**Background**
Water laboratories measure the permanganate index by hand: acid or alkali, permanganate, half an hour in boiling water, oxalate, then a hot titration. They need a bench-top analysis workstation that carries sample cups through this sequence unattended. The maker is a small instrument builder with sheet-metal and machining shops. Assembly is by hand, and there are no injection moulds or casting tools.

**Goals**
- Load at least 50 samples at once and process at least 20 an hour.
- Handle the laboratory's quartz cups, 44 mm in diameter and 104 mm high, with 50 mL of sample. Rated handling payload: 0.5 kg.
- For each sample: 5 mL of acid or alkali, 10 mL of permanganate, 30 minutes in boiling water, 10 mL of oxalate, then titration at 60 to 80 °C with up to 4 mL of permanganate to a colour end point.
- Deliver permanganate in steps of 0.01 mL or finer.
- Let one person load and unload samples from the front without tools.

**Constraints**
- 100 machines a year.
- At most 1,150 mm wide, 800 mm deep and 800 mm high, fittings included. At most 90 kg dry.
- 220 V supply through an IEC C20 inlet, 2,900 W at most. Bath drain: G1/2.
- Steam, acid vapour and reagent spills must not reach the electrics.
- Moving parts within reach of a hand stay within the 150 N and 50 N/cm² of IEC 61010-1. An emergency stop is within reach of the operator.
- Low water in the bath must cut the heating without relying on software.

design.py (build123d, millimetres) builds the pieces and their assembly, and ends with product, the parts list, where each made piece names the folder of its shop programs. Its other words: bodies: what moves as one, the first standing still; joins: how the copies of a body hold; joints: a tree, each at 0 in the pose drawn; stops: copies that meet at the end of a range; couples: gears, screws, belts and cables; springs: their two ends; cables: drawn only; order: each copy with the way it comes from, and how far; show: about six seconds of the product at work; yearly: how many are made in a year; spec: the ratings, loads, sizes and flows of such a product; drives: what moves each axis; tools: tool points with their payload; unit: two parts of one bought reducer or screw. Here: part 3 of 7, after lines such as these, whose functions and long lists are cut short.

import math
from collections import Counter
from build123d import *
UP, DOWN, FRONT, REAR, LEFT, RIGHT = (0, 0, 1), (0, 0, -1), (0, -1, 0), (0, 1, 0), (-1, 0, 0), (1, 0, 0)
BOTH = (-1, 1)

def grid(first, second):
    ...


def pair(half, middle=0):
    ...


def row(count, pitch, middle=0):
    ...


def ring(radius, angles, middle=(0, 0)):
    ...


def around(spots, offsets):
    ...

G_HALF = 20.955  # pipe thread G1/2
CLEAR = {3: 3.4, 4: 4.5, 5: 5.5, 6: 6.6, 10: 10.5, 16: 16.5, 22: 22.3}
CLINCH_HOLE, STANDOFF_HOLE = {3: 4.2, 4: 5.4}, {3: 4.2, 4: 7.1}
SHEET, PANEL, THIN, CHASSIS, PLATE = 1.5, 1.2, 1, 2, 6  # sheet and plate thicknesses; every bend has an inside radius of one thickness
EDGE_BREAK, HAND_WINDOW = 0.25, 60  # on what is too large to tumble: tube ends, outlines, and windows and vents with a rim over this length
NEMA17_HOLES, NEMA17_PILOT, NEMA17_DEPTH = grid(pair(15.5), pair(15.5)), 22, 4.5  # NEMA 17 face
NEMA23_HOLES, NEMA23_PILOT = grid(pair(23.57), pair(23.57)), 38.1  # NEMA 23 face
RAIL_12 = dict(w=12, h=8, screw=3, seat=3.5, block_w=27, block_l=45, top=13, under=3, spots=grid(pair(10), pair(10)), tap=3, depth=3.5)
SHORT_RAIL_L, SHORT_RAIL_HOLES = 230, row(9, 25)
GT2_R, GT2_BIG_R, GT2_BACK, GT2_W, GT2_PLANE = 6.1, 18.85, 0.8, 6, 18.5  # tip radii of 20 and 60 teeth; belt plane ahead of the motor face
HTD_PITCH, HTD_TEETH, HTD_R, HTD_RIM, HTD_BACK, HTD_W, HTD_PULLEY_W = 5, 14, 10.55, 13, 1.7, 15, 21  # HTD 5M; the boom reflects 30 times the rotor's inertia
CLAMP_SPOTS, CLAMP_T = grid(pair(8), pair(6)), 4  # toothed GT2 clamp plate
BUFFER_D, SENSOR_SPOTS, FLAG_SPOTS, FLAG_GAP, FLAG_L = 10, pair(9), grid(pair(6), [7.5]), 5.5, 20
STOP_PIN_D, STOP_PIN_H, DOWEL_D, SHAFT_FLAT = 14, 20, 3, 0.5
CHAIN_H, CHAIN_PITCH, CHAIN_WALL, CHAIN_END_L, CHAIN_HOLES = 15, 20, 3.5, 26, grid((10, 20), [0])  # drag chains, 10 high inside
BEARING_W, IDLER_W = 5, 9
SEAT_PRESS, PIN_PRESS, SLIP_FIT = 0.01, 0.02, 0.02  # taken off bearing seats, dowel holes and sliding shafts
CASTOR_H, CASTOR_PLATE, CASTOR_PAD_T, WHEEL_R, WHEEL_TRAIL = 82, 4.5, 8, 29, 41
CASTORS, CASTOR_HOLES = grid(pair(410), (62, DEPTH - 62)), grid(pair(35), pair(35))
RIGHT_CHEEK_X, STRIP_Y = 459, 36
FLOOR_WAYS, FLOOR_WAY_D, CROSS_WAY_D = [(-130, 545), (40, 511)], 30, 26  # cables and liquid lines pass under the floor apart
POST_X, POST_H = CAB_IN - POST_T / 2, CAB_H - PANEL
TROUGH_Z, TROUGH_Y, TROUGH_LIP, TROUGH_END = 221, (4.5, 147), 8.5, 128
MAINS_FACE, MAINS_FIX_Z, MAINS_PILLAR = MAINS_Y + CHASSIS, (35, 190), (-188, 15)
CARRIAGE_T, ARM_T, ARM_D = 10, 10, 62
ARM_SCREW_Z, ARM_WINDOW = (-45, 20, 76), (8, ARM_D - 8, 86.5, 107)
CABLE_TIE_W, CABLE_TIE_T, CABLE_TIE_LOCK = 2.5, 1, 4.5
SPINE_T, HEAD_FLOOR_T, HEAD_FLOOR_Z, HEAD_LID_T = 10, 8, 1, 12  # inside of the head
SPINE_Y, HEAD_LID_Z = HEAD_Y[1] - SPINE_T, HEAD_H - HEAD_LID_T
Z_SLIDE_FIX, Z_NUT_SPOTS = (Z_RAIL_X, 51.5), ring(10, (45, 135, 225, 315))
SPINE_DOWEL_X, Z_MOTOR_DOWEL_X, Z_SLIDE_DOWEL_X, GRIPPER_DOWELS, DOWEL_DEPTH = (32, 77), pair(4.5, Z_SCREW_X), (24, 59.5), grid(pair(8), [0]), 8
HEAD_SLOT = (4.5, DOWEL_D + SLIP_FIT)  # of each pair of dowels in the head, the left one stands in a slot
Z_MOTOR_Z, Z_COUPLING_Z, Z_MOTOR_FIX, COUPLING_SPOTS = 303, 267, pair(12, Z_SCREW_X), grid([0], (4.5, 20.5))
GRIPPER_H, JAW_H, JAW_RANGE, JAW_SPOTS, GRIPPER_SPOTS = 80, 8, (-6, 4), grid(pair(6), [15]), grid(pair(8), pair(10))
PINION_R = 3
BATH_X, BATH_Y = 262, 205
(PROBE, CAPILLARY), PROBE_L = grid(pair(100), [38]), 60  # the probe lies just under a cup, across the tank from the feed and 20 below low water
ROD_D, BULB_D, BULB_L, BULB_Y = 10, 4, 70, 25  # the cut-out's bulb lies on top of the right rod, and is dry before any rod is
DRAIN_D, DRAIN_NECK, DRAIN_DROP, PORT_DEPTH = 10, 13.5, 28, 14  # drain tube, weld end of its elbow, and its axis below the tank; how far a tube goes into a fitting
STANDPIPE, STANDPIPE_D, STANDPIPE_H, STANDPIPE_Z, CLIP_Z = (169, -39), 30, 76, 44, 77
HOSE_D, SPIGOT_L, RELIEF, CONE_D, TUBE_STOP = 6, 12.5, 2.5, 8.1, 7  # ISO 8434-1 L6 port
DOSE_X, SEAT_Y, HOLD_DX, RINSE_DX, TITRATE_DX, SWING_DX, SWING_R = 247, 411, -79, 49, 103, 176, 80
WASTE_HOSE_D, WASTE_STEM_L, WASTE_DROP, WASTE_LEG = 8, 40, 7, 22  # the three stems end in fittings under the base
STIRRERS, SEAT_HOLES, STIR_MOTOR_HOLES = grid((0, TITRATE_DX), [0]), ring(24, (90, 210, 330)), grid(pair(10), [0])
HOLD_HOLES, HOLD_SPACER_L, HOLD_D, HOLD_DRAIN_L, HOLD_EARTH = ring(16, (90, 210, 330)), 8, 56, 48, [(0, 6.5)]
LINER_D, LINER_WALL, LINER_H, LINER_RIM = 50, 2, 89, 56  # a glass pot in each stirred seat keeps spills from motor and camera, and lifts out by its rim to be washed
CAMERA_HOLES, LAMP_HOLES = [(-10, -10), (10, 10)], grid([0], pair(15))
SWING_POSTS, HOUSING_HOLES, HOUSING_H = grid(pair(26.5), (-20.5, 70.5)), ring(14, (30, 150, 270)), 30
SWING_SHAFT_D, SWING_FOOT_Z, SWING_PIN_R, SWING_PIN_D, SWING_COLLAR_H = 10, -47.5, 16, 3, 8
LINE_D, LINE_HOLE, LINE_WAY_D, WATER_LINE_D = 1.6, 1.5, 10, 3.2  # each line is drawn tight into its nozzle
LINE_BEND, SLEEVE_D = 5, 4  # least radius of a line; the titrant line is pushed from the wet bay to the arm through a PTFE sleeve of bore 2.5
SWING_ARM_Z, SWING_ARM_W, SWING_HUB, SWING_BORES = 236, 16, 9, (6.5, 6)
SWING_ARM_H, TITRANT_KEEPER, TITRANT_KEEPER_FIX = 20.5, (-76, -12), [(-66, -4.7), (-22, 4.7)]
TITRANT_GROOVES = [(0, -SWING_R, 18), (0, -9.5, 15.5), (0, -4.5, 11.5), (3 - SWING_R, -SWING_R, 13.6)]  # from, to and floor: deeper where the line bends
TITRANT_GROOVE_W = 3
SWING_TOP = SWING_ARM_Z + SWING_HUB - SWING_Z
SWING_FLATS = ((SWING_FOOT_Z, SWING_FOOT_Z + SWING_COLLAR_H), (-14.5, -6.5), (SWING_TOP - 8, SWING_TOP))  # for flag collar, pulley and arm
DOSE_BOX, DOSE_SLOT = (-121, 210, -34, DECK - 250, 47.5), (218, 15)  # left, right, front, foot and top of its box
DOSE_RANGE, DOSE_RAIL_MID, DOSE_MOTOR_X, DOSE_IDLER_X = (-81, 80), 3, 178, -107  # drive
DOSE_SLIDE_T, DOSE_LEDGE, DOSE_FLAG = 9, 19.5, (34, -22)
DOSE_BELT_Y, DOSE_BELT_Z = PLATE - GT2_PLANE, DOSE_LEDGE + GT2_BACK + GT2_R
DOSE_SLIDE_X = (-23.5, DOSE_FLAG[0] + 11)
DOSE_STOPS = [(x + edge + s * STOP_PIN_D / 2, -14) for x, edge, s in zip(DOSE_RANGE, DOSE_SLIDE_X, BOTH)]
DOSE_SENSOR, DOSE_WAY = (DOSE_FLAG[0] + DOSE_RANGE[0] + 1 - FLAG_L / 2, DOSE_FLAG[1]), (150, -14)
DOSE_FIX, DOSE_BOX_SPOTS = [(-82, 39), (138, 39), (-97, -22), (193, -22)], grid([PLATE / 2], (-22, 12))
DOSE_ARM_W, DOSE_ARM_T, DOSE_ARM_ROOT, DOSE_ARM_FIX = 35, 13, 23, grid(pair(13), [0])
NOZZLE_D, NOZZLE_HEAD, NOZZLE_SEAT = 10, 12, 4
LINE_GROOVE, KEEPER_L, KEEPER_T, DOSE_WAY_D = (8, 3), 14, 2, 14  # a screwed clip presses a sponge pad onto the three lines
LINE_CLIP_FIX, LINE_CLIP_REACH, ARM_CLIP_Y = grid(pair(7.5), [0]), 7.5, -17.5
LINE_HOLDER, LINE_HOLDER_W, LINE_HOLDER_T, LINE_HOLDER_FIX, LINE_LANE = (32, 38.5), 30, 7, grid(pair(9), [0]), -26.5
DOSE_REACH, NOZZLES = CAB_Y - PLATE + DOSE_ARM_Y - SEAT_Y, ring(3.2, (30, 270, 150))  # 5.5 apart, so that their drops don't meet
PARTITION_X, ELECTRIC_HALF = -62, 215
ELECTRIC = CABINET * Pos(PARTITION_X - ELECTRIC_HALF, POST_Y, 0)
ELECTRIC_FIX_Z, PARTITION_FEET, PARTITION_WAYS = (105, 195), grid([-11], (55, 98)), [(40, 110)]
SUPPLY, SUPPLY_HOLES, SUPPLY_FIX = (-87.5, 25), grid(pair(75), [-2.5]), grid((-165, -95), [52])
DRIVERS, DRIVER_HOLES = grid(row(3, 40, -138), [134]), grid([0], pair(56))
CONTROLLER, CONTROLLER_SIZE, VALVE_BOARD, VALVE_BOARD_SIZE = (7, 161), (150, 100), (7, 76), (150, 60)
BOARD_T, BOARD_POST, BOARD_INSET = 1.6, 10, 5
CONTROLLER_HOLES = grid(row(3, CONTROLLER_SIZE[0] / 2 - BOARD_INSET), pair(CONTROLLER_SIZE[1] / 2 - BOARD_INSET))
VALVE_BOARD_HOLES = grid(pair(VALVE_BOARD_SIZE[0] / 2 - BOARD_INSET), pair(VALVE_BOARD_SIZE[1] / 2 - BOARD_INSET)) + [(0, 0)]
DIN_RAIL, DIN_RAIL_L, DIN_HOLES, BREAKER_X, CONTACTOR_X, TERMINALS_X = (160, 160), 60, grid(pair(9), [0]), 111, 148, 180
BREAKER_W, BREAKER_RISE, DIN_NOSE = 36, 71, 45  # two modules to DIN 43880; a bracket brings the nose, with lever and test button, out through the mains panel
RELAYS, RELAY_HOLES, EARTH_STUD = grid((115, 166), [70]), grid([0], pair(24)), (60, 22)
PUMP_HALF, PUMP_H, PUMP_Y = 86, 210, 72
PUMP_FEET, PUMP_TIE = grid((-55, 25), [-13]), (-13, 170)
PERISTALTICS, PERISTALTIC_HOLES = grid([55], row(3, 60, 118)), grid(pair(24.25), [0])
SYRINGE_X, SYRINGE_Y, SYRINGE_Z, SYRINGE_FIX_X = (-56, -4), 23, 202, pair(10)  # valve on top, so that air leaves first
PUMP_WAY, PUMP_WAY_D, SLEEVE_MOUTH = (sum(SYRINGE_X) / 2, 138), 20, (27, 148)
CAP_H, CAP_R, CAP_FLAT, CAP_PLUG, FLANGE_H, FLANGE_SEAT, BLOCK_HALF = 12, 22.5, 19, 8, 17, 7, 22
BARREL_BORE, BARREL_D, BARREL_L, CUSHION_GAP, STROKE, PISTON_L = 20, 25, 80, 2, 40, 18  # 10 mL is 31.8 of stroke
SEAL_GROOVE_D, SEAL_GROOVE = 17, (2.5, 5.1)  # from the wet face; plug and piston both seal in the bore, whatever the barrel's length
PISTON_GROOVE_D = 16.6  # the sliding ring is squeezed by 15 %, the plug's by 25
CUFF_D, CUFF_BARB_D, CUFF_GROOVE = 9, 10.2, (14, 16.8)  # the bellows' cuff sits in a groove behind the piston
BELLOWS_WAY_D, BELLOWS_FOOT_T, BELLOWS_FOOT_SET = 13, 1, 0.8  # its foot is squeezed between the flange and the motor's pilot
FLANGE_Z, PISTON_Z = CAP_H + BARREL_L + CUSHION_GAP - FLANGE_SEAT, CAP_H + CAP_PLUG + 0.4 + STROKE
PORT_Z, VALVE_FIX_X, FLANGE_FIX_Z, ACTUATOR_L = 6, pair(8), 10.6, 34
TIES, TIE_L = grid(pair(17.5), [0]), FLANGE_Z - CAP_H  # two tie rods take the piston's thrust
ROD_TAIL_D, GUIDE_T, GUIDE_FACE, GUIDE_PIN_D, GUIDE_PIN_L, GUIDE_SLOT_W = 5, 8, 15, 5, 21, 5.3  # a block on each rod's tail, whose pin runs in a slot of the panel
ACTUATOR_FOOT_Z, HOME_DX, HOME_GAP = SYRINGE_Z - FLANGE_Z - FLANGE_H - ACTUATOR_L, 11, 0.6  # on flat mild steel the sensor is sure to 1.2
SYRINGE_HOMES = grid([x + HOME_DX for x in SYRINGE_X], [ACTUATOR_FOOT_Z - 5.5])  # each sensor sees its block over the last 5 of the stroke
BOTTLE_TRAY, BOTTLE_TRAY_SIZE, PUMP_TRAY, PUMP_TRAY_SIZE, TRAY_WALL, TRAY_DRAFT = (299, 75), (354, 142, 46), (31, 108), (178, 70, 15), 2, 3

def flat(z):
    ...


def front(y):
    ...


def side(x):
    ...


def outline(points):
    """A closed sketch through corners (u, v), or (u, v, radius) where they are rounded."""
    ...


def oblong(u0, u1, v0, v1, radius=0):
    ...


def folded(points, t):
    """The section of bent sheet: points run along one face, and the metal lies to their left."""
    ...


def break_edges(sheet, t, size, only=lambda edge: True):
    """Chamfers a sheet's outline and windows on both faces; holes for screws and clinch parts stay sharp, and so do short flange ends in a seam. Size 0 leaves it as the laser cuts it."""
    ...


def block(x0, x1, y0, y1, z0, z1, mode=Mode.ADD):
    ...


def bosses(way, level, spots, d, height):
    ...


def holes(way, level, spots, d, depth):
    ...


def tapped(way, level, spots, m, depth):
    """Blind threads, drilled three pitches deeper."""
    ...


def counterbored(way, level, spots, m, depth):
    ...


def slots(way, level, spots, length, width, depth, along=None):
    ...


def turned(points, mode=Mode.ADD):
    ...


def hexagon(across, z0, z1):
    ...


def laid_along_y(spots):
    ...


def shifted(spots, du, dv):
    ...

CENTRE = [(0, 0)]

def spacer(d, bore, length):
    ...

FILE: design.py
def make_swing_shaft():
    """Hollow, for the titrant line."""
    r, top, (low, high) = (SWING_SHAFT_D - SLIP_FIT) / 2, SWING_TOP, (d / 2 for d in SWING_BORES)
    with BuildPart() as shaft:
        turned([(low, SWING_FOOT_Z), (r - 0.5, SWING_FOOT_Z), (r, SWING_FOOT_Z + 0.5), (r, HOUSING_H), (6.4, HOUSING_H), (6.4, HOUSING_H + 3), (r, HOUSING_H + 3),
                (r, top - 0.5), (r - 0.5, top), (high, top), (high, 12), (low, 12)])
        for span in SWING_FLATS:
            block(SWING_SHAFT_D / 2 - SHAFT_FLAT, SWING_SHAFT_D, -r, r, *span, Mode.SUBTRACT)
    return shaft.part


def make_swing_ring():
    return spacer(12.8, 10.2, 7)


def make_swing_sleeve():
    return spacer(12.8, 10.2, HOUSING_H - 2 * BEARING_W)


def make_flag_collar():
    with BuildPart() as collar:
        turned([(SWING_SHAFT_D / 2, 0), (20, 0), (20, SWING_COLLAR_H), (SWING_SHAFT_D / 2, SWING_COLLAR_H)])
        holes(UP, SWING_COLLAR_H, [(0, SWING_PIN_R)], SWING_PIN_D - PIN_PRESS, SWING_COLLAR_H)
        holes(RIGHT, 20, [(0, SWING_COLLAR_H / 2)], 4, 20)
    return collar.part


def make_splash_collar():
    with BuildPart() as collar:
        turned([(5.3, -SHEET), (7, -SHEET), (7, 0), (10, 0), (10, 2), (7, 2), (7, 12), (6, 14), (5.3, 14)])
    return collar.part


def make_titration_arm():
    tip, top, r = -SWING_R, SWING_ARM_H, SWING_SHAFT_D / 2
    with BuildPart() as arm:
        extrude(Plane.XZ * outline([(9, 0), (9, 12, 4), (-2, 15, 4), (-8, top, 4), (tip - 4.5, top, 6), (tip - 4.5, 10, 2), (tip + 4.5, 10, 2), (tip + 4.5, 14, 3),
                                    (-10, 14, 3), (-10, 0)]), SWING_ARM_W / 2, both=True)
        turned([(0, 0), (r, 0), (r, SWING_HUB), (r - 0.1, SWING_HUB), (0, SWING_HUB + 2.95)], Mode.SUBTRACT)
        holes(DOWN, 0, CENTRE, 4, top)
        holes(UP, top, [(tip, 0)], LINE_HOLE, top)
        for near, far, floor in TITRANT_GROOVES:
            slots(UP, top, [((near + far) / 2, 0)], near - far + TITRANT_GROOVE_W, TITRANT_GROOVE_W, top - floor)
        holes(UP, top, TITRANT_KEEPER_FIX, 3, top)
        holes(RIGHT, 9, [(0, SWING_HUB / 2)], 3, 9)
    return arm.part


def make_titrant_keeper():
    """Screwed over the arm's groove, in which the line lies free."""
    with BuildPart() as strip:
        extrude(oblong(*TITRANT_KEEPER, *pair(SWING_ARM_W / 2), 1), THIN)
        holes(UP, THIN, TITRANT_KEEPER_FIX, CLEAR[3], THIN)
    return strip.part


# ================================================================ dosing slide
DOSE_RAIL_SPOTS = grid([DOSE_RAIL_MID + x for x in SHORT_RAIL_HOLES], [0])
DOSE_CLAMP_SPOTS = shifted(CLAMP_SPOTS, 0, DOSE_BELT_Y)


def make_dosing_plate():
    left, right = DOSE_BOX[0] + SHEET, DOSE_BOX[1] - SHEET
    with BuildPart() as plate:
        extrude(front(0) * oblong(left, right, DOSE_BOX[3] + 2, DOSE_BOX[4] - 2, 3), -PLATE)
        holes(FRONT, 0, DOSE_RAIL_SPOTS + around([DOSE_SENSOR], grid(SENSOR_SPOTS, [0])), 3, PLATE)
        holes(FRONT, 0, DOSE_STOPS, 6, PLATE)
        counterbored(REAR, PLATE, shifted(LINE_HOLDER_FIX, *LINE_HOLDER), 3, PLATE)
        holes(FRONT, 0, [(DOSE_IDLER_X, DOSE_BELT_Z)], 5, PLATE)
        holes(FRONT, 0, DOSE_FIX, CLEAR[4], PLATE)
        holes(FRONT, 0, [DOSE_WAY], DOSE_WAY_D, PLATE)
        slots(FRONT, 0, [(DOSE_MOTOR_X, DOSE_BELT_Z)], NEMA17_PILOT + 3, NEMA17_PILOT + 0.2, PLATE)
        slots(FRONT, 0, shifted(NEMA17_HOLES, DOSE_MOTOR_X, DOSE_BELT_Z), 6, CLEAR[3], PLATE)
        for way, x in ((LEFT, left), (RIGHT, right)):
            tapped(way, x, DOSE_BOX_SPOTS, 3, 6)
    return plate.part


def make_dosing_slide():
    half, face, foot, (left, right) = DOSE_ARM_W / 2, -RAIL_12["top"], DOSE_FLAG[1] - 3, DOSE_SLIDE_X
    with BuildPart() as slide:
        extrude(front(face) * outline([(left, foot), (right, foot), (right, DOSE_LEDGE), (-half, DOSE_LEDGE), (-half, 4, 8), (left, -8)]), DOSE_SLIDE_T)
        block(-half, half, face, -3, RAIL_12["block_w"] / 2 + 0.5, DOSE_LEDGE)
        holes(REAR, face, RAIL_12["spots"], CLEAR[3], DOSE_SLIDE_T)
        holes(REAR, face, DOSE_ARM_FIX, 3, DOSE_SLIDE_T)
        holes(REAR, face, shifted(FLAG_SPOTS, *DOSE_FLAG), 3, DOSE_SLIDE_T)
        holes(UP, DOSE_LEDGE, [s for s in DOSE_CLAMP_SPOTS if s[1] > face], 3, 5.5)
        tapped(UP, DOSE_LEDGE, [s for s in DOSE_CLAMP_SPOTS if s[1] < face], 3, 4.5)
    return slide.part


def make_dosing_arm():
    half, t, root, tip, (width, depth) = DOSE_ARM_W / 2, DOSE_ARM_T, -DOSE_ARM_ROOT, -DOSE_REACH, LINE_GROOVE
    with BuildPart() as arm:
        extrude(outline([(half, 0), (-half, 0), (-half, root), (-7.5, root, 2.5), (-7.5, tip - 7.5, 7), (7.5, tip - 7.5, 7), (7.5, root, 2.5), (half, root)]), t / 2, both=True)
        holes(UP, t / 2, [(0, tip)], NOZZLE_D, t)
        holes(UP, t / 2, [(0, tip)], NOZZLE_HEAD, t - NOZZLE_SEAT)
        block(*pair(width / 2), tip, 0, t / 2 - depth, t / 2, Mode.SUBTRACT)  # groove for the three lines, deeper where they bend into the nozzle
        slots(UP, t / 2, [(0, tip + NOZZLE_HEAD / 2)], NOZZLE_HEAD + 2, width, depth + 1, along=REAR)
        holes(REAR, 0, DOSE_ARM_FIX, CLEAR[3], DOSE_ARM_ROOT)
        tapped(UP, t / 2, shifted(LINE_CLIP_FIX, 0, ARM_CLIP_Y), 3, 6.5)
    return arm.part


def make_dosing_nozzle():
    """Pressed in from above; its head keeps it out of the cup if the PTFE creeps."""
    r, head, top = NOZZLE_D / 2 + 0.04, NOZZLE_HEAD / 2 - 0.1, NOZZLE_SEAT + 1.5
    with BuildPart() as nozzle:
        turned([(0, 0), (r - 0.3, 0), (r, 0.5), (r, NOZZLE_SEAT), (head, NOZZLE_SEAT), (head, top), (0, top)])
        holes(UP, top, NOZZLES, LINE_HOLE, top)
    return nozzle.part


def make_line_holder():
    """Reaches over the belt, and holds the fixed end of the lines' rolling loop in front of it."""
    t = LINE_HOLDER_T
    with BuildPart() as holder:
        block(*pair(LINE_HOLDER_W / 2), DOSE_BOX[2] + SHEET + 0.5, 0, *pair(t / 2))
        block(*pair(LINE_HOLDER_W / 2), *pair(LINE_GROOVE[0] / 2, LINE_LANE), t / 2 - LINE_GROOVE[1], t / 2, Mode.SUBTRACT)
        holes(UP, t / 2, shifted(LINE_CLIP_FIX, 0, LINE_LANE + LINE_CLIP_REACH), 3, t)
        tapped(REAR, 0, LINE_HOLDER_FIX, 3, 8)
    return holder.part


def make_line_clip():
    right = [(KEEPER_L / 2, -LINE_CLIP_REACH - 5.5, 1), (KEEPER_L / 2, -4, 1), (12, -4, 2), (12, 4, 2)]
    with BuildPart() as clip:
        extrude(outline(right + [(-x, y, r) for x, y, r in right[::-1]]), THIN)
        holes(UP, THIN, LINE_CLIP_FIX, CLEAR[3], THIN)
    return clip.part


def make_dosing_box(edge_break=EDGE_BREAK):
    left, right, near, foot, top = DOSE_BOX
    bend = 2 * SHEET
    with BuildPart() as box:
        extrude(flat(foot) * folded([(left, PLATE), (left, near), (right, near), (right, PLATE)], SHEET), top - bend - foot)
        extrude(side(left + bend) * folded([(PLATE, top), (near, top), (near, top - bend)], SHEET), right - left - 2 * bend)
        block(left, right, near + bend + 1, PLATE, top - SHEET, top)
        extrude(front(near) * oblong(*pair(DOSE_SLOT[0] / 2), *pair(DOSE_SLOT[1] / 2), 1), -SHEET, mode=Mode.SUBTRACT)
        slots(RIGHT, right, shifted(DOSE_BOX_SPOTS, 3, 0), 6 + CLEAR[3], CLEAR[3], right - left)
        break_edges(box, SHEET, edge_break, only=lambda edge: edge.length > PLATE - near)
    return box.part


# ================================================================ electrical bay
ELECTRIC_POST_SPOTS = grid([-POST_X - ELECTRIC.position.X], ELECTRIC_FIX_Z)
ELECTRIC_WALL_SPOTS = grid([ELECTRIC_HALF - 12], ELECTRIC_FIX_Z)
BOARD_SPOTS = shifted(CONTROLLER_HOLES, *CONTROLLER) + shifted(VALVE_BOARD_HOLES, *VALVE_BOARD)
GEAR_SPOTS, BREAKER_SPOTS = around(RELAYS, RELAY_HOLES) + shifted(DIN_HOLES, *DIN_RAIL), shifted(DIN_HOLES, BREAKER_X, DIN_RAIL[1])
GEAR_NUT_SPOTS = GEAR_SPOTS + SUPPLY_FIX + shifted([MAINS_PILLAR], -ELECTRIC.position.X, 0)


def make_electrical_plate():
    t = CHASSIS
    with BuildPart() as plate:
        extrude(front(0) * oblong(*pair(ELECTRIC_HALF), 6, TROUGH_Z, 3), t)
        holes(REAR, 0, ELECTRIC_POST_SPOTS, CLEAR[5], t)
        holes(REAR, 0, ELECTRIC_WALL_SPOTS + BREAKER_SPOTS, CLEAR[4], t)
        holes(REAR, 0, shifted(SUPPLY_HOLES, *SUPPLY), 10, t)
        holes(REAR, 0, BOARD_SPOTS, STANDOFF_HOLE[3], t)
        holes(REAR, 0, around(DRIVERS, DRIVER_HOLES), CLINCH_HOLE[3], t)
        holes(REAR, 0, GEAR_NUT_SPOTS, CLINCH_HOLE[4], t)
        holes(REAR, 0, [EARTH_STUD], 4, t)
    return plate.part


def make_supply_plate():
    """Screwed to the supply on the bench, so that both come out from the rear."""
    with BuildPart() as plate:
        extrude(front(0) * outline([(-180, 12, 3), (5, 12, 3), (5, 38, 3), (-80, 38, 3), (-80, 62, 3), (-180, 62, 3)]), -CHASSIS)
        holes(FRONT, 0, shifted(SUPPLY_HOLES, *SUPPLY) + SUPPLY_FIX, CLEAR[4], CHASSIS)
    return plate.part


def make_breaker_bracket():
    web, tip = -BREAKER_W / 2 - 2, BREAKER_W / 2 - 1
    with BuildPart() as bracket:
        extrude(folded([(tip, BREAKER_RISE), (web, BREAKER_RISE), (web, 0), (tip, 0)], SHEET), 25, both=True)
        holes(REAR, BREAKER_RISE, DIN_HOLES, CLINCH_HOLE[4], BREAKER_RISE)
    return bracket.part


def bare_board(size, spots):
    with BuildPart() as board:
        with BuildSketch():
            Rectangle(*size)
            with Locations(*spots):
                Circle(1.6, mode=Mode.SUBTRACT)
        extrude(amount=BOARD_T)
    return board.part


def make_controller_board():
    return bare_board(CONTROLLER_SIZE, CONTROLLER_HOLES)


def make_valve_board():
    return bare_board(VALVE_BOARD_SIZE, VALVE_BOARD_HOLES)

# ================================================================ wet bay
SYRINGE_FIX = around(grid(SYRINGE_X, [SYRINGE_Z]), grid(SYRINGE_FIX_X, [-FLANGE_Z - FLANGE_FIX_Z]))
PUMP_FIX = around(PERISTALTICS, laid_along_y(PERISTALTIC_HOLES))


def make_pump_panel():
    t, bend = CHASSIS, 2 * CHASSIS
    with BuildPart() as panel:
        extrude(side(bend - PUMP_HALF) * folded([(-22, 0), (0, 0), (0, PUMP_H)], t), 2 * PUMP_HALF - bend)
        extrude(flat(PUMP_H - 60) * folded([(bend - PUMP_HALF, 0), (-PUMP_HALF, 0), (-PUMP_HALF, -22)], t), 60)
        holes(UP, t, PUMP_FEET, CLEAR[4], t)
        holes(LEFT, -PUMP_HALF, [PUMP_TIE], CLINCH_HOLE[4], t)
        holes(REAR, 0, SYRINGE_FIX, CLINCH_HOLE[4], t)
        holes(REAR, 0, PERISTALTICS, 34, t)
        holes(REAR, 0, PUMP_FIX, CLINCH_HOLE[3], t)
        holes(REAR, 0, [PUMP_WAY], PUMP_WAY_D, t)
        holes(REAR, 0, SYRINGE_HOMES, 5.2, t)
        holes(REAR, 0, [SLEEVE_MOUTH], CLEAR[10], t)
        slots(REAR, 0, grid(SYRINGE_X, [ACTUATOR_FOOT_Z - (STROKE + GUIDE_T) / 2]), STROKE + GUIDE_T + 1, GUIDE_SLOT_W, t, along=UP)
    return panel.part


def sealing_end(groove_d):
    """Half section of what enters the barrel, from its wet face to behind its O-ring."""
    r, groove, (near, far) = BARREL_BORE / 2 - 0.05, groove_d / 2, SEAL_GROOVE
    return [(0, 0), (r - 0.5, 0), (r, 0.5), (r, near), (groove, near), (groove, far), (r, far)]


def turned_cap():
    top = CAP_H + CAP_PLUG
    plug = [(r, top - z) for r, z in sealing_end(SEAL_GROOVE_D)]
    with BuildPart() as cap:
        turned([*plug, (plug[-1][0], CAP_H), (CAP_R, CAP_H), (CAP_R, 0), (0, 0)])
        holes(UP, top, CENTRE, 2.5, top - PORT_Z + 1.5)
    return cap.part


def make_syringe_cap():
    with BuildPart() as cap:
        add(turned_cap())
        block(*pair(CAP_R), CAP_FLAT, CAP_R, 0, CAP_H, Mode.SUBTRACT)
        holes(UP, CAP_H, TIES, CLEAR[4], CAP_H)
        holes(REAR, CAP_FLAT, [(0, PORT_Z)], 2, CAP_FLAT)
        tapped(REAR, CAP_FLAT, grid(VALVE_FIX_X, [PORT_Z]), 3, 9)
    return cap.part


def make_syringe_flange():
    """What weeps past the piston gathers round the bellows' neck, and leaves by a tube at the rear, which also vents the barrel."""
    with BuildPart() as flange_block:
        extrude(oblong(*pair(BLOCK_HALF), -SYRINGE_Y, BLOCK_HALF - 1, 2), FLANGE_H)
        holes(FRONT, -SYRINGE_Y, grid(SYRINGE_FIX_X, [FLANGE_FIX_Z]), CLEAR[4], 2 * BLOCK_HALF)
        holes(DOWN, 0, TIES, 4, FLANGE_H)
        holes(DOWN, 0, CENTRE, BARREL_D + 0.2, FLANGE_SEAT)
        holes(UP, FLANGE_H, CENTRE, NEMA17_PILOT + 0.2, 2 + BELLOWS_FOOT_SET)
        holes(UP, FLANGE_H, CENTRE, BELLOWS_WAY_D, FLANGE_H)
        holes(REAR, BLOCK_HALF - 1, [(0, FLANGE_FIX_Z)], WATER_LINE_D - 0.1, BLOCK_HALF - 1)
        counterbored(DOWN, 0, NEMA17_HOLES, 3, FLANGE_H)
    return flange_block.part


def make_piston():
    nose, neck, barb, (near, far) = sealing_end(PISTON_GROOVE_D), CUFF_D / 2, CUFF_BARB_D / 2, CUFF_GROOVE
    with BuildPart() as piston:
        turned([*nose, (nose[-1][0], near), (neck, near), (neck, far), (barb, far), (barb, far + 0.5), (neck, PISTON_L), (0, PISTON_L)])
        tapped(UP, PISTON_L, CENTRE, 4, 9.5)
    return piston.part


def make_rod_guide():
    """Keeps the actuator's rod from turning and ends its stroke; its flat face is the home sensor's target."""
    back, middle = 8, [(0, GUIDE_T / 2)]
    with BuildPart() as guide_block:
        extrude(oblong(-GUIDE_FACE, back, -HOME_DX - 7, 7, 1), GUIDE_T)
        holes(UP, GUIDE_T, CENTRE, ROD_TAIL_D, GUIDE_T)
        holes(LEFT, -GUIDE_FACE, middle, GUIDE_PIN_D, DOWEL_DEPTH + 1.5)
        holes(RIGHT, back, middle, 4, back)
    return guide_block.part


def make_guide_pin():
    """Its play of 0.25 in the slot is 0.6 degrees of the rod, or 0.001 mL."""
    r = (GUIDE_PIN_D + 0.05) / 2
    with BuildPart() as pin:
        turned([(0, 0), (r - 0.4, 0), (r, 0.8), (r, GUIDE_PIN_L - 0.8), (r - 0.4, GUIDE_PIN_L), (0, GUIDE_PIN_L)])
    return pin.part


def tub(size, inset):
    """The outside of a vacuum-formed tray, or with inset its inside."""
    length, width, height = size
    lean = (height - inset) * math.tan(math.radians(TRAY_DRAFT))
    with BuildPart() as body:
        extrude(flat(inset) * oblong(*pair(length / 2 - inset - lean), *pair(width / 2 - inset - lean), 12 - inset - lean), height - inset, taper=-TRAY_DRAFT)
        fillet(body.edges().group_by(Axis.Z)[0], 6 - inset)
    return body.part


def drip_tray(size):
    with BuildPart() as tray:
        add(tub(size, 0))
        add(tub(size, TRAY_WALL), mode=Mode.SUBTRACT)
    return tray.part


def make_bottle_tray():
    """Holds 1.1 L round the other bottles if one bursts."""
    return drip_tray(BOTTLE_TRAY_SIZE)


def make_pump_tray():
    """Lies under the pump heads, syringes and valves."""
    return drip_tray(PUMP_TRAY_SIZE)


# ================================================================ standard parts
HEAD_SIZES = {"ISO4762": {3: (5.5, 3, 2.5), 4: (7, 4, 3), 5: (8.5, 5, 4), 6: (10, 6, 5)}, "ISO7380": {3: (5.7, 1.65, 2), 4: (7.6, 2.2, 2.5), 5: (9.5, 2.75, 3), 6: (10.5, 3.3, 4)}}
NUT_SIZES = {"ISO4032 M4": (4, 7, 3.2), "ISO4035 M5x0.5": (5, 8, 2.7), "ISO4035 M6": (6, 10, 3), "ISO4035 M10": (10, 16, 5), "ISO4035 M16x1.5": (16, 24, 8)}


def socket(across, top, depth):
    extrude(flat(top) * outline(ring(across / math.sqrt(3), range(0, 360, 60))), -depth, mode=Mode.SUBTRACT)


def standard(name):
    """A screw, nut, washer, pin or clinch part, by its name."""
    kind, size = name.split()
    d, length = (*(float(v) for v in size.lstrip("M").split("x")), 0)[:2]
    r, lead = d / 2, 0.12 * d
    shank = [(0, -length), (r - lead, -length), (r, lead - length), (r, 0)]
    with BuildPart() as part:
        if kind in HEAD_SIZES:
            across, high, key = HEAD_SIZES[kind][d]
            rim = across / 2
            crown = [(rim, 0.9 * high), (0.9 * rim, high)] if kind == "ISO4762" else [(rim, 0.15 * high), (0.9 * rim, 0.4 * high), (0.45 * rim, high)]
            turned([*shank, (rim, 0), *crown, (0, high)])
            socket(key, high, 0.55 * high)
        elif kind == "ISO4026":
            turned([*shank, (0, 0)])
            socket(r, 0, 0.4 * length)
        elif name in NUT_SIZES:
            hexagon(NUT_SIZES[name][1], 0, NUT_SIZES[name][2])
            holes(DOWN, 0, CENTRE, d, NUT_SIZES[name][2])
        elif kind == "CLINCH":
            body, high, neck = *{3: (3.15, 1.5), 4: (3.95, 2)}[d], CLINCH_HOLE[d] / 2
            turned([(r, -0.9), (neck, -0.9), (neck, 0), (body, 0), (body, high), (r, high)])
        elif kind == "STANDOFF":
            turned([(r, 0), (STANDOFF_HOLE[d] / 2, 0), (STANDOFF_HOLE[d] / 2, length), (r, length)])
        elif kind in ("NYLON", "ISO7089"):
            bore, rim, t = {3: (1.6, 3.5, 0.5), 4: (2.15, 4.5, 0.8)}[d]
            turned([(bore, 0), (rim, 0), (rim, t), (bore, t)])
        elif kind == "ISO2338":
            turned([(0, 0), (0.8 * r, 0), (r, 0.1 * d), (r, length - 0.1 * d), (0.8 * r, length), (0, length)])
        elif kind == "ORING":
            Torus(r + length / 2, length / 2)
        else:  # studs and magnets
            bosses(UP, 0, CENTRE, d, length)
    return part.part


def make_inner_ring(size):
    return spacer(size[1], size[0], BEARING_W)


def make_outer_ring(size):
    return spacer(size[2], size[1] + 0.5, BEARING_W)


def make_hex_spacer(length, stud):
    with BuildPart() as pillar:
        hexagon(7, 0, length)
        holes(DOWN, 0, CENTRE, 4, 10)
        if stud:
            bosses(UP, length, CENTRE, 4, stud)
        else:
            holes(UP, length, CENTRE, 4, 10)
    return pillar.part


def make_thumb_screw():
    with BuildPart() as screw:
        turned([(0, -6), (2, -6), (2, 0), (4, 0), (4, 6), (8, 6), (8, 9.5), (0, 9.5)])
    return screw.part


def make_buffer(d, height, m):
    with BuildPart() as buffer:
        turned([(0, -5.5), (m / 2, -5.5), (m / 2, 0), (d / 2, 0), (d / 2, height, 0.5), (0, height)])
    return buffer.part


def make_chain_end(width):
    """End link of a drag chain, from its pivot on; the links between the two ends aren't drawn."""
    with BuildPart() as link:
        extrude(Plane.XZ * outline([(-7.5, 0, 7), (CHAIN_END_L, 0), (CHAIN_END_L, CHAIN_H, 4), (-7.5, CHAIN_H, 7)]), width / 2, both=True)
        block(-7.5, CHAIN_END_L, *pair(width / 2 - CHAIN_WALL), 2.5, CHAIN_H, Mode.SUBTRACT)
        block(0, 5, *pair(width / 2), CHAIN_H - 2.5, CHAIN_H)
        holes(UP, 2.5, CHAIN_HOLES, CLEAR[3], 2.5)
    return link.part


def make_grommet(t, d=FLOOR_WAY_D):
    r = d / 2
    with BuildPart() as grommet:
        turned([(r - 1.5, -t - 1.5), (r + 2, -t - 1.5), (r + 2, -t), (r, -t), (r, 0), (r + 2, 0), (r + 2, 1.5), (r - 1.5, 1.5)])
    return grommet.part


def make_gland():
    with BuildPart() as gland:
        turned([(0, -8), (6, -8), (6, 7), (8.3, 7), (8.3, 17), (6, 22), (0, 22)])
        hexagon(15, 0, 3.5)
        holes(UP, 22, CENTRE, 7, 30)
    return gland.part


# ================================================================ castors
def make_castor_plate():
    under = CASTOR_H - CASTOR_PLATE
    with BuildPart() as plate:
        extrude(flat(under) * oblong(*pair(45), *pair(45), 8), CASTOR_PLATE)
        turned([(0, under - 10), (8, under - 10), (8, under - 4), (26, under - 4), (26, under), (0, under)])
        holes(UP, CASTOR_H, CASTOR_HOLES, CLEAR[6], CASTOR_PLATE)
    return plate.part


def make_castor_fork():
    top, axle = CASTOR_H - CASTOR_PLATE - 4, -WHEEL_TRAIL
    with BuildPart() as fork:
        extrude(Plane.XZ * outline([(-48, top, 3), (-50, 52, 6), (axle - 25, 42, 18), (axle - 25, 8, 22), (-22, 8, 8), (-10, 18), (39, 21, 5), (40, top, 3)]), 22, both=True)
        turned([(0, 11), (24, 11), (28, 15), (28, 40), (0, 40)])
        bosses(DOWN, 11, [(5, 0)], 30, 3)  # levelling foot, wound up; foot, screw and thumb wheel are drawn as one with the fork
        extrude(Plane.XZ * oblong(-26, 25, 41, top - 8, 3), 30, both=True, mode=Mode.SUBTRACT)
        extrude(flat(0) * oblong(0, 50, *pair(45)).cut(Face(Wire.make_circle(39))), top, mode=Mode.SUBTRACT)
        bosses(UP, 40, CENTRE, 20, top - 42)
        extrude(flat(47) * outline([(*p, 1.5) for k in range(8) for p in (*ring(22, [45 * k]), *ring(13, [45 * k + 22.5]))]), 12)  # thumb wheel
        holes(UP, top, CENTRE, 16.1, 6.1)
        holes(REAR, 14, [(axle, WHEEL_R)], 2 * WHEEL_R + 2, 28)
        bosses(REAR, -24, [(axle, WHEEL_R)], 10, 48)
    return fork.part


def make_castor_wheel():
    with BuildPart() as wheel:
        turned([(5.05, -13.8), (WHEEL_R, -13.8, 3), (WHEEL_R, 13.8, 3), (5.05, 13.8)])
    return wheel.part


# ================================================================ guides, belts and motors
def rail_section(size, gap):
    w, h, groove = size["w"] / 2 + gap, size["h"] + gap, 0.65 * size["h"]
    right = [(w, -gap), (w, groove - 1), (w - 1, groove), (w, groove + 1), (w, h)]
    return outline(right + [(-y, z) for y, z in right[::-1]])


def make_rail(size, length, stations):
    with BuildPart() as rail:
        extrude(Plane.YZ * rail_section(size, 0), length / 2, both=True)
        holes(UP, size["h"], grid(stations, [0]), CLEAR[size["screw"]], size["h"])
        holes(UP, size["h"], grid(stations, [0]), 2 * size["screw"], size["h"] - size["seat"])
    return rail.part


def make_guide_block(size):
    half, wide = size["block_l"] / 2, size["block_w"] / 2
    with BuildPart() as guide:
        block(-half, half, 0.5 - wide, wide - 0.5, size["under"], size["top"] - 0.5)  # end caps with their seals
        block(6 - half, half - 6, -wide, wide, size["under"], size["top"])
        extrude(Plane.YZ * rail_section(size, 0.03), half, both=True, mode=Mode.SUBTRACT)
        holes(UP, size["top"], size["spots"], size["tap"], size["depth"])
    return guide.part


def make_belt(first, second, centres, back, width):
    """Drawn without its teeth."""
    lean = math.degrees(math.acos((first - second) / centres))

    def loop(grow):
        a, b = ring(first + grow, (lean, 180, -lean)), ring(second + grow, (-lean, 0, lean), (centres, 0))
        return Face(Wire([Edge.make_three_point_arc(*a), Edge.make_line(a[2], b[0]), Edge.make_three_point_arc(*b), Edge.make_line(b[2], a[0])]))

    with BuildPart() as belt:
        extrude(loop(back), width / 2, both=True)
        extrude(loop(0), width / 2, both=True, mode=Mode.SUBTRACT)
    return belt.part


def make_gt2_pulley(r, teeth, bore, hub):
    """In its motor's coordinates, hub first."""
    start = GT2_PLANE - 3.5
    with BuildPart() as pulley:
        turned([(bore / 2, start - 8), (hub, start - 8), (hub, start - 1), (r + 2, start - 1), (r + 2, start), (r, start), (r, start + 7), (r + 2, start + 7), (r + 2, start + 8), (bore / 2, start + 8)])
        holes(UP, start + 7, ring(r - 0.2, [360 * (k + 0.5) / teeth for k in range(teeth)]), 1.1, 7)
        holes(RIGHT, hub, [(0, start - 4.5)], 3, hub)
    return pulley.part


def make_x_pulley():
    w = HTD_PULLEY_W
    with BuildPart() as pulley:
        turned([(4, 0), (HTD_RIM, 0), (HTD_RIM, 2.5), (HTD_R, 2.5), (HTD_R, w - 2.5), (HTD_RIM, w - 2.5), (HTD_RIM, w), (4, w)])
        holes(UP, w - 2.5, ring(HTD_R - 0.6, [360 * (k + 0.5) / HTD_TEETH for k in range(HTD_TEETH)]), 3, w - 5)
        holes(RIGHT, HTD_R, [(0, 8)], 4, HTD_R)
    return pulley.part


def make_idler_wheel():
    with BuildPart() as wheel:
        turned([(4.3, 0.2), (9, 0.2), (9, 1), (GT2_R, 1), (GT2_R, IDLER_W - 1), (9, IDLER_W - 1), (9, IDLER_W - 0.2), (4.3, IDLER_W - 0.2)])
    return wheel.part


def make_idler_hub():
    return spacer(8.5, 5, IDLER_W)


def make_belt_clamp():
    with BuildPart() as clamp:
        extrude(flat(-GT2_BACK) * oblong(*pair(12), *pair(9), 1), CLAMP_T + GT2_BACK)
        block(*pair(12), *pair(GT2_W / 2 + 0.3), -GT2_BACK, 0, Mode.SUBTRACT)
        for x in row(11, 2):
            block(x - 0.5, x + 0.5, *pair(GT2_W / 2 + 0.3), 0, 0.7, Mode.SUBTRACT)
        holes(UP, CLAMP_T, CLAMP_SPOTS, CLEAR[3], CLAMP_T + GT2_BACK)
    return clamp.part


def square_body(half, corner, z0, z1):
    extrude(flat(z0) * outline([(a * u, b * v) for a, b, order in ((1, 1, 1), (-1, 1, -1), (-1, -1, 1), (1, -1, -1)) for u, v in ((half, half - corner), (half - corner, half))[::order]]), z1 - z0)


def make_stepper(length, rear=0, bore=5):
    """42 mm frame; rear is the length of its encoder and brake."""
    with BuildPart() as case:
        square_body(21, 3, -9, 0)
        square_body(20.8, 6, 9 - length, -9)
        square_body(21, 3, -length, 9 - length)
        if rear:
            square_body(20.5, 5, -length - rear, -length)
        bosses(UP, 0, CENTRE, NEMA17_PILOT, 2)
        block(20, 26, -8, 8, -length - rear + 1, -length - rear + 8)  # keyed socket
        holes(UP, 0, NEMA17_HOLES, 3, NEMA17_DEPTH)
        holes(UP, 2, CENTRE, bore + 0.1, 12.1 if bore == 5 else length + 2)
    return case.part


def make_x_motor():
    with BuildPart() as case:
        extrude(oblong(*pair(28.5), *pair(28.5), 4), -5)
        square_body(28.5, 3, -76, -5)
        square_body(27, 10, -96, -76)  # encoder
        for x, y in NEMA23_HOLES:
            block(*pair(5.5, x), *pair(5.5, y), -96, -5, Mode.SUBTRACT)
        bosses(UP, 0, CENTRE, NEMA23_PILOT, 1.6)
        block(26, 34, -10, 10, -94, -82)  # keyed socket
        holes(UP, 0, NEMA23_HOLES, 5.2, 5)
        holes(UP, 1.6, CENTRE, 8.1, 11.7)
    return case.part


def make_motor_shaft(d, length):
    with BuildPart() as shaft:
        bosses(UP, -10, CENTRE, d, length + 10)
        block(d / 2 - 0.5, d, -d, d, 5, length, Mode.SUBTRACT)
    return shaft.part


def make_stirrer_motor():
    with BuildPart() as case:
        turned([(0, -18), (16, -18, 1), (16, 0), (5, 0), (5, 1.5), (0, 1.5)])
        block(-5, 5, 15, 20, -16, -10)
        holes(UP, 1.5, CENTRE, 4.1, 11.6)
        holes(UP, 0, STIR_MOTOR_HOLES, 3, 5)
    return case.part


def make_sensor():
    with BuildPart() as sensor:
        extrude(oblong(*pair(12), *pair(3.5), 3), 2)
        block(*pair(3.5), *pair(6.7), 0, 10)
        block(*pair(3.5), *pair(2.5), 4, 10, Mode.SUBTRACT)
        holes(UP, 2, grid(SENSOR_SPOTS, [0]), 3.2, 2)
    return sensor.part


def make_lead_screw():
    foot, neck, end, journal = HEAD_FLOOR_Z + HEAD_FLOOR_T, HEAD_LID_Z, Z_COUPLING_Z, 6.006 / 2  # 6 k5
    with BuildPart() as screw:
        turned([(0, foot - 6), (2.7, foot - 6), (journal, foot - 5.7), (journal, foot), (4.4, foot), (4.4, foot + 2), (5, foot + 3), (5, neck - 3), (4.4, neck - 2), (4.4, neck), (3, neck),
                (3, end), (2.5, end), (2.5, end + 10), (0, end + 10)])
        block(-3, 3, -3, -2, end + 1, end + 10, Mode.SUBTRACT)
    return screw.part


def make_lead_nut():
    with BuildPart() as nut:
        turned([(5.05, -16), (7, -16), (7, 0), (13, 0), (13, 4), (5.05, 4)])
        holes(UP, 4, Z_NUT_SPOTS, CLEAR[3], 4)
    return nut.part


def make_coupling():
    with BuildPart() as coupling:
        turned([(2.5, 0), (9.5, 0), *[p for z in (9, 12, 15) for p in ((9.5, z), (5, z), (5, z + 1), (9.5, z + 1))], (9.5, 25), (2.5, 25)])
        holes(FRONT, -9.5, COUPLING_SPOTS, 3, 9.5)
    return coupling.part


def make_gripper():
    with BuildPart() as case:
        extrude(oblong(*pair(13), *pair(27.5), 3), GRIPPER_H)
        block(*pair(5.05), *pair(20 + JAW_RANGE[1]), 0, 3.05, Mode.SUBTRACT)
        block(*pair(7.05), *pair(20 + JAW_RANGE[1]), 2.95, 9.05, Mode.SUBTRACT)
        holes(DOWN, 9, CENTRE, 3.1, 11.1)
        block(*pair(5.05), *pair(10 + JAW_RANGE[0]), 0, 2.9)
        bosses(UP, GRIPPER_H, [(0, -22)], 8, 8)  # keyed socket
        holes(UP, GRIPPER_H, GRIPPER_SPOTS, 3, 6)
        holes(UP, GRIPPER_H, GRIPPER_DOWELS[1:], DOWEL_D, 5)
        slots(UP, GRIPPER_H, GRIPPER_DOWELS[:1], *HEAD_SLOT, 5)  # it is bought with a locating hole and a locating slot
    return case.part


def make_gripper_pinion():
    with BuildPart() as pinion:
        turned([(0, 6.1), (PINION_R, 6.1), (PINION_R, 9), (1.5, 9), (1.5, 20), (0, 20)])
    return pinion.part


def make_jaw():
    with BuildPart() as jaw:
        block(*pair(10), 10, 24, -JAW_H, 0)
        block(*pair(5), 10, 20, 0, 3)
        block(*pair(7), 10, 20, 3, 6)
        block(PINION_R + 0.05, 7, -5, 20, 6, 9)  # rack
        holes(DOWN, -JAW_H, JAW_SPOTS, 3, 6)
    return jaw.part


# ================================================================ wet parts
def make_cord(d, length):
    with BuildPart() as cord:
        bosses(UP, 0, CENTRE, d, length)
    return cord.part


def make_line_keeper():
    with BuildPart() as strip:
        block(*pair(KEEPER_L / 2), *pair(LINE_GROOVE[0] / 2 - 0.25), -KEEPER_T, 0)
    return strip.part


def make_beaker(d, height, wall):
    with BuildPart() as beaker:
        turned([(0, 0), (d / 2, 0, 3), (d / 2, height), (d / 2 - wall, height), (d / 2 - wall, wall, 3 - wall), (0, wall)])
    return beaker.part


def make_seat_liner():
    with BuildPart() as pot:
        add(make_beaker(LINER_D, LINER_H, LINER_WALL))
        turned([(LINER_D / 2, LINER_H - LINER_WALL), (LINER_RIM / 2, LINER_H - LINER_WALL, 0.9), (LINER_RIM / 2, LINER_H, 0.9), (LINER_D / 2, LINER_H)])
    return pot.part


def make_stir_bar():
    with BuildPart() as bar:
        revolve(outline([(-10, 0), (-10, 3, 2.5), (10, 3, 2.5), (10, 0)]), Axis.X)
    return bar.part


def fitting():
    """Hexagon and M16x1.5 thread of a tank fitting; the hexagon bears at z = 0."""
    hexagon(24, 0, 6)
    bosses(DOWN, 0, CENTRE, 16, 13)


def make_heater():
    with BuildPart() as heater:
        fitting()
        turned([(0, -210), (ROD_D / 2, -210, 3), (ROD_D / 2, 0), (0, 0)])
        bosses(UP, 6, CENTRE, 20, 20)  # terminal cap
    return heater.part


def make_probe():
    with BuildPart() as probe:
        fitting()
        bosses(DOWN, 0, CENTRE, 4, PROBE_L)
        bosses(UP, 6, CENTRE, 9, 16)
    return probe.part


def make_low_water_switch():
    with BuildPart() as switch:
        fitting()
        turned([(0, -20), (5, -15), (5, 0), (6, 0), (6, 20), (0, 20)])
    return switch.part


def make_cut_out():
    with BuildPart() as switch:
        extrude(oblong(*pair(18), *pair(22), 3), -32)
        bosses(UP, 0, CENTRE, 10, 9)
        bosses(UP, 9, CENTRE, 5, 4)  # reset button
    return switch.part


def make_capillary_gland():
    """Its bore passes the phial."""
    with BuildPart() as gland:
        fitting()
        holes(UP, 6, CENTRE, 10, 9)
        holes(UP, 6, CENTRE, BULB_D + 1, 19)
    return gland.part


def make_gland_screw():
    """Drawn with its split insert, which is laid round the capillary once the phial is through."""
    with BuildPart() as screw:
        hexagon(12, 0, 8)
        bosses(DOWN, 0, CENTRE, 10, 7)
        holes(UP, 8, CENTRE, 1.5, 15)
    return screw.part


def make_cut_out_bulb():
    with BuildPart() as bulb:
        turned([(0, -BULB_L / 2), (BULB_D / 2, -BULB_L / 2, 1), (BULB_D / 2, BULB_L / 2, 1), (0, BULB_L / 2)])
    return bulb.part


def make_cable_tie(left, right):
    """Drawn tight through a boom arm and round its rear edge; left and right are the heights of the cables on the arm's faces."""
    half = (ARM_D - ARM_WINDOW[1]) / 2

    def loop(grow):
        return outline([(s * (ARM_T / 2 + height + grow), s * v - half, min(height, half) + grow) for s, height in zip(BOTH, (left, right)) for v in pair(half + grow)])

    with BuildPart() as tie:
        extrude(loop(CABLE_TIE_T), CABLE_TIE_W / 2, both=True)
        extrude(loop(0), CABLE_TIE_W / 2, both=True, mode=Mode.SUBTRACT)
        block(*pair(CABLE_TIE_LOCK / 2), 0, CABLE_TIE_LOCK, *pair(CABLE_TIE_LOCK / 2))
    return tie.part


def make_bulb_clip():
    """A band drawn tight round rod and bulb."""
    return make_belt(ROD_D / 2, BULB_D / 2, (ROD_D + BULB_D) / 2, 0.5, 7)


def make_hose_elbow(tube):
    with BuildPart() as elbow:
        fitting()
        bosses(UP, 6, CENTRE, 13, 9.5)
        bosses(RIGHT, 0, [(0, 10.6)], 8, 24)
        holes(DOWN, -13, CENTRE, 7, 27.5)
        holes(RIGHT, 24, [(0, 10.6)], tube, 24)
    return elbow.part


def make_drain_elbow():
    """Welded in flush with the tank's floor, so that the tank runs empty."""
    axis = [(0, DRAIN_DROP)]
    with BuildPart() as elbow:
        bosses(UP, -SHEET, CENTRE, DRAIN_NECK, DRAIN_DROP)
        block(*pair(8), *pair(8), *pair(8, DRAIN_DROP))
        bosses(RIGHT, 0, axis, 14, 16)
        bosses(RIGHT, 16, axis, 19, PORT_DEPTH)  # compression nut
        holes(DOWN, -SHEET, CENTRE, 9, DRAIN_DROP + 6)
        holes(RIGHT, 16, axis, DRAIN_D - 2, 16)
        holes(LEFT, 16, axis, DRAIN_D, PORT_DEPTH)
    return elbow.part


def make_drain():
    """Stands out from the rear apron, lever up, with a G1/2 outlet for a hose."""
    with BuildPart() as drain:
        fitting()
        turned([(0, -25), (7.5, -25), (7.5, 6), (11.5, 6), (11.5, 32), (13, 32), (13, 44), (0, 44)])
        block(10, 34, -4, 4, 23, 29)  # lever
        holes(UP, 44, CENTRE, G_HALF, 10)
        holes(UP, 44, CENTRE, DRAIN_D - 2, 20)
        holes(DOWN, -25, CENTRE, DRAIN_D - 2, 43)
        holes(DOWN, -25, CENTRE, DRAIN_D, PORT_DEPTH)
    return drain.part


def make_bulkhead_union(tube):
    """It has a port on each side of the wall."""
    with BuildPart() as union:
        fitting()
        bosses(UP, -25, CENTRE, tube + 6, 45)
        holes(DOWN, -25, CENTRE, tube - 2, 45)
        holes(DOWN, -25, CENTRE, tube, PORT_DEPTH)
        holes(UP, 20, CENTRE, tube, PORT_DEPTH)
    return union.part


def make_waste_fitting(*ways):
    """An elbow or a tee, from the end of the stem that it grips."""
    axis, body = [(0, -WASTE_DROP)], WASTE_HOSE_D + 6
    with BuildPart() as union:
        bosses(UP, -15, CENTRE, body + 1, 28)
        for way in ways:
            bosses(way, 0, axis, body, WASTE_LEG)
        for way in ways:
            holes(way, way[0] * WASTE_LEG, axis, WASTE_HOSE_D, PORT_DEPTH)
            holes(way, way[0] * WASTE_LEG, axis, WASTE_HOSE_D - 2, WASTE_LEG)
        holes(DOWN, 0, CENTRE, WASTE_HOSE_D - 0.08, 13)
        holes(UP, 0, CENTRE, WASTE_HOSE_D - 1.5, WASTE_DROP + 3.5)
    return union.part


def make_sleeve_union():
    """Holds the mouth of the titrant line's sleeve toward the hatch."""
    with BuildPart() as union:
        hexagon(14, 0, 4)
        bosses(DOWN, 0, CENTRE, 10, 12)
        bosses(DOWN, -12, CENTRE, 8, 8)
        holes(UP, 4, CENTRE, 2.5, 24)
        holes(DOWN, -20, CENTRE, SLEEVE_D, PORT_DEPTH)
    return union.part


def make_hose_nut():
    """From the end of the spigot."""
    with BuildPart() as nut:
        hexagon(17, -7, 7.5)
        holes(DOWN, -7, CENTRE, 12, 12)
        turned([(0, -3), (3.4, -3), (CONE_D / 2, 0), (CONE_D / 2, 5), (0, 5)])  # ferrule
        holes(UP, 7.5, CENTRE, HOSE_D, 11)
    return nut.part


def make_water_inlet():
    with BuildPart() as union:
        hexagon(14, 0, 4)
        bosses(DOWN, 0, CENTRE, 10, 12)
        bosses(DOWN, -12, CENTRE, 7.5, 9)  # 1/4-28 fitting
        turned([(0, 4), (2, 4), (2, 12), (2.5, 12), (1.8, 16), (0, 16)])
        holes(UP, 16, CENTRE, 2.4, 37)
        holes(DOWN, -21, CENTRE, WATER_LINE_D, 16)
    return union.part


def make_home_sensor():
    """From its face; threaded all along, and set between two nuts."""
    return make_cord(5, 30)


def make_pipe_clip():
    r, reach = STANDPIPE_D / 2, RIGHT_CHEEK_X - BATH_X - STANDPIPE[0]
    with BuildPart() as clip:
        bosses(UP, -7, CENTRE, 2 * r + 5, 14)
        block(0, reach, -8, 8, -7, 7)
        holes(UP, 7, CENTRE, 2 * r, 14)
        block(-r - 3, 0, -11, 11, -7, 7, Mode.SUBTRACT)
        holes(LEFT, 0, CENTRE, 8.4, reach - 3)
        holes(RIGHT, reach, CENTRE, CLEAR[4], 3)
    return clip.part


def make_level_sensor():
    r = STANDPIPE_D / 2
    with BuildPart() as sensor:
        bosses(UP, -8, CENTRE, 2 * r + 4, 16)
        block(-10, 10, 0, r + 13, -8, 8)
        holes(UP, 8, CENTRE, 2 * r, 16)
        block(-11, 11, -r - 3, 0, -8, 8, Mode.SUBTRACT)
    return sensor.part


def make_band_heater():
    r = HOLD_D / 2
    with BuildPart() as band:
        turned([(r, 0), (r + 3, 0), (r + 3, 40), (r, 40)])
        block(-10, 10, r + 2, r + 16, 8, 32)  # clamp, thermostat and terminals
    return band.part


def make_camera():
    with BuildPart() as camera:
        extrude(oblong(*pair(15), *pair(15), 2), 10)
        turned([(0, 10), (7, 10), (7, 23), (5, 23), (5, 22), (0, 22)])
        holes(DOWN, 0, CAMERA_HOLES, 3, 6)
    return camera.part


def make_lamp():
    with BuildPart() as lamp:
        extrude(oblong(*pair(7), *pair(20), 2), 8)
        holes(DOWN, 0, LAMP_HOLES, 3, 6)
    return lamp.part


def make_barrel():
    return spacer(BARREL_D, BARREL_BORE, BARREL_L)


BELLOWS_Z = PISTON_Z + CUFF_GROOVE[0]
BELLOWS_L = FLANGE_Z + FLANGE_H - 2 - BELLOWS_Z


def make_bellows():
    """Cuff, twelve folds, neck and flat foot; drawn folded up."""
    cuff, cuff_l, foot, wall = CUFF_D / 2 - 0.1, CUFF_GROOVE[1] - CUFF_GROOVE[0], BELLOWS_L - BELLOWS_FOOT_T, 0.9
    folds = [(5.4 + 3.6 * (k % 2), 4.8 + 0.6 * k) for k in range(25)]
    neck, rim = folds[-1][0], NEMA17_PILOT / 2
    with BuildPart() as bellows:
        turned([(5.2, 4.1), (5.2, cuff_l), (cuff, cuff_l), (cuff, 0), (6.2, 0), (6.2, 4.3), *folds, (neck, foot), (rim, foot), (rim, BELLOWS_L), (neck - wall, BELLOWS_L),
                *[(r - wall, z) for r, z in folds[::-1]]])
    return bellows.part


def make_actuator_rod():
    """A lead screw right through its motor, from the motor's face; drawn right in. The flat on its tail ends short, so the set screw can't slip off."""
    nose, tail, r = PISTON_Z + PISTON_L - FLANGE_Z - FLANGE_H, -ACTUATOR_L - STROKE, (ROD_TAIL_D - SLIP_FIT) / 2
    with BuildPart() as rod:
        turned([(0, tail - GUIDE_T), (r, tail - GUIDE_T), (r, tail), (3, tail), (3, 2), (4, 2), (4, -nose), (2, -nose), (2, 8 - nose), (0, 8 - nose)])
        block(ROD_TAIL_D / 2 - SHAFT_FLAT, ROD_TAIL_D, -r, r, *pair(2.2, tail - GUIDE_T / 2), Mode.SUBTRACT)
    return rod.part


def make_valve():
    with BuildPart() as valve:
        block(*pair(12), -5, 14, 0, 18)
        block(*pair(9), 14, 46, 1, 17)  # coil
        bosses(FRONT, -5, grid(pair(4), [10]), 6, 9)  # 1/4-28 fittings
        holes(UP, 18, grid(VALVE_FIX_X, [0]), CLEAR[3], 18)
        holes(DOWN, 0, CENTRE, 2, 8)
    return valve.part


def make_peristaltic_pump():
    with BuildPart() as pump:
        extrude(oblong(*pair(28), *pair(6), 5), 2)
        extrude(oblong(*pair(20), *pair(20), 14), 24)
        bosses(DOWN, 0, CENTRE, 32, 44)
        bosses(FRONT, -16, grid(pair(8), [14]), 8, 16)  # 1/4-28 fittings
        holes(UP, 2, PERISTALTIC_HOLES, CLEAR[3], 2)
    return pump.part
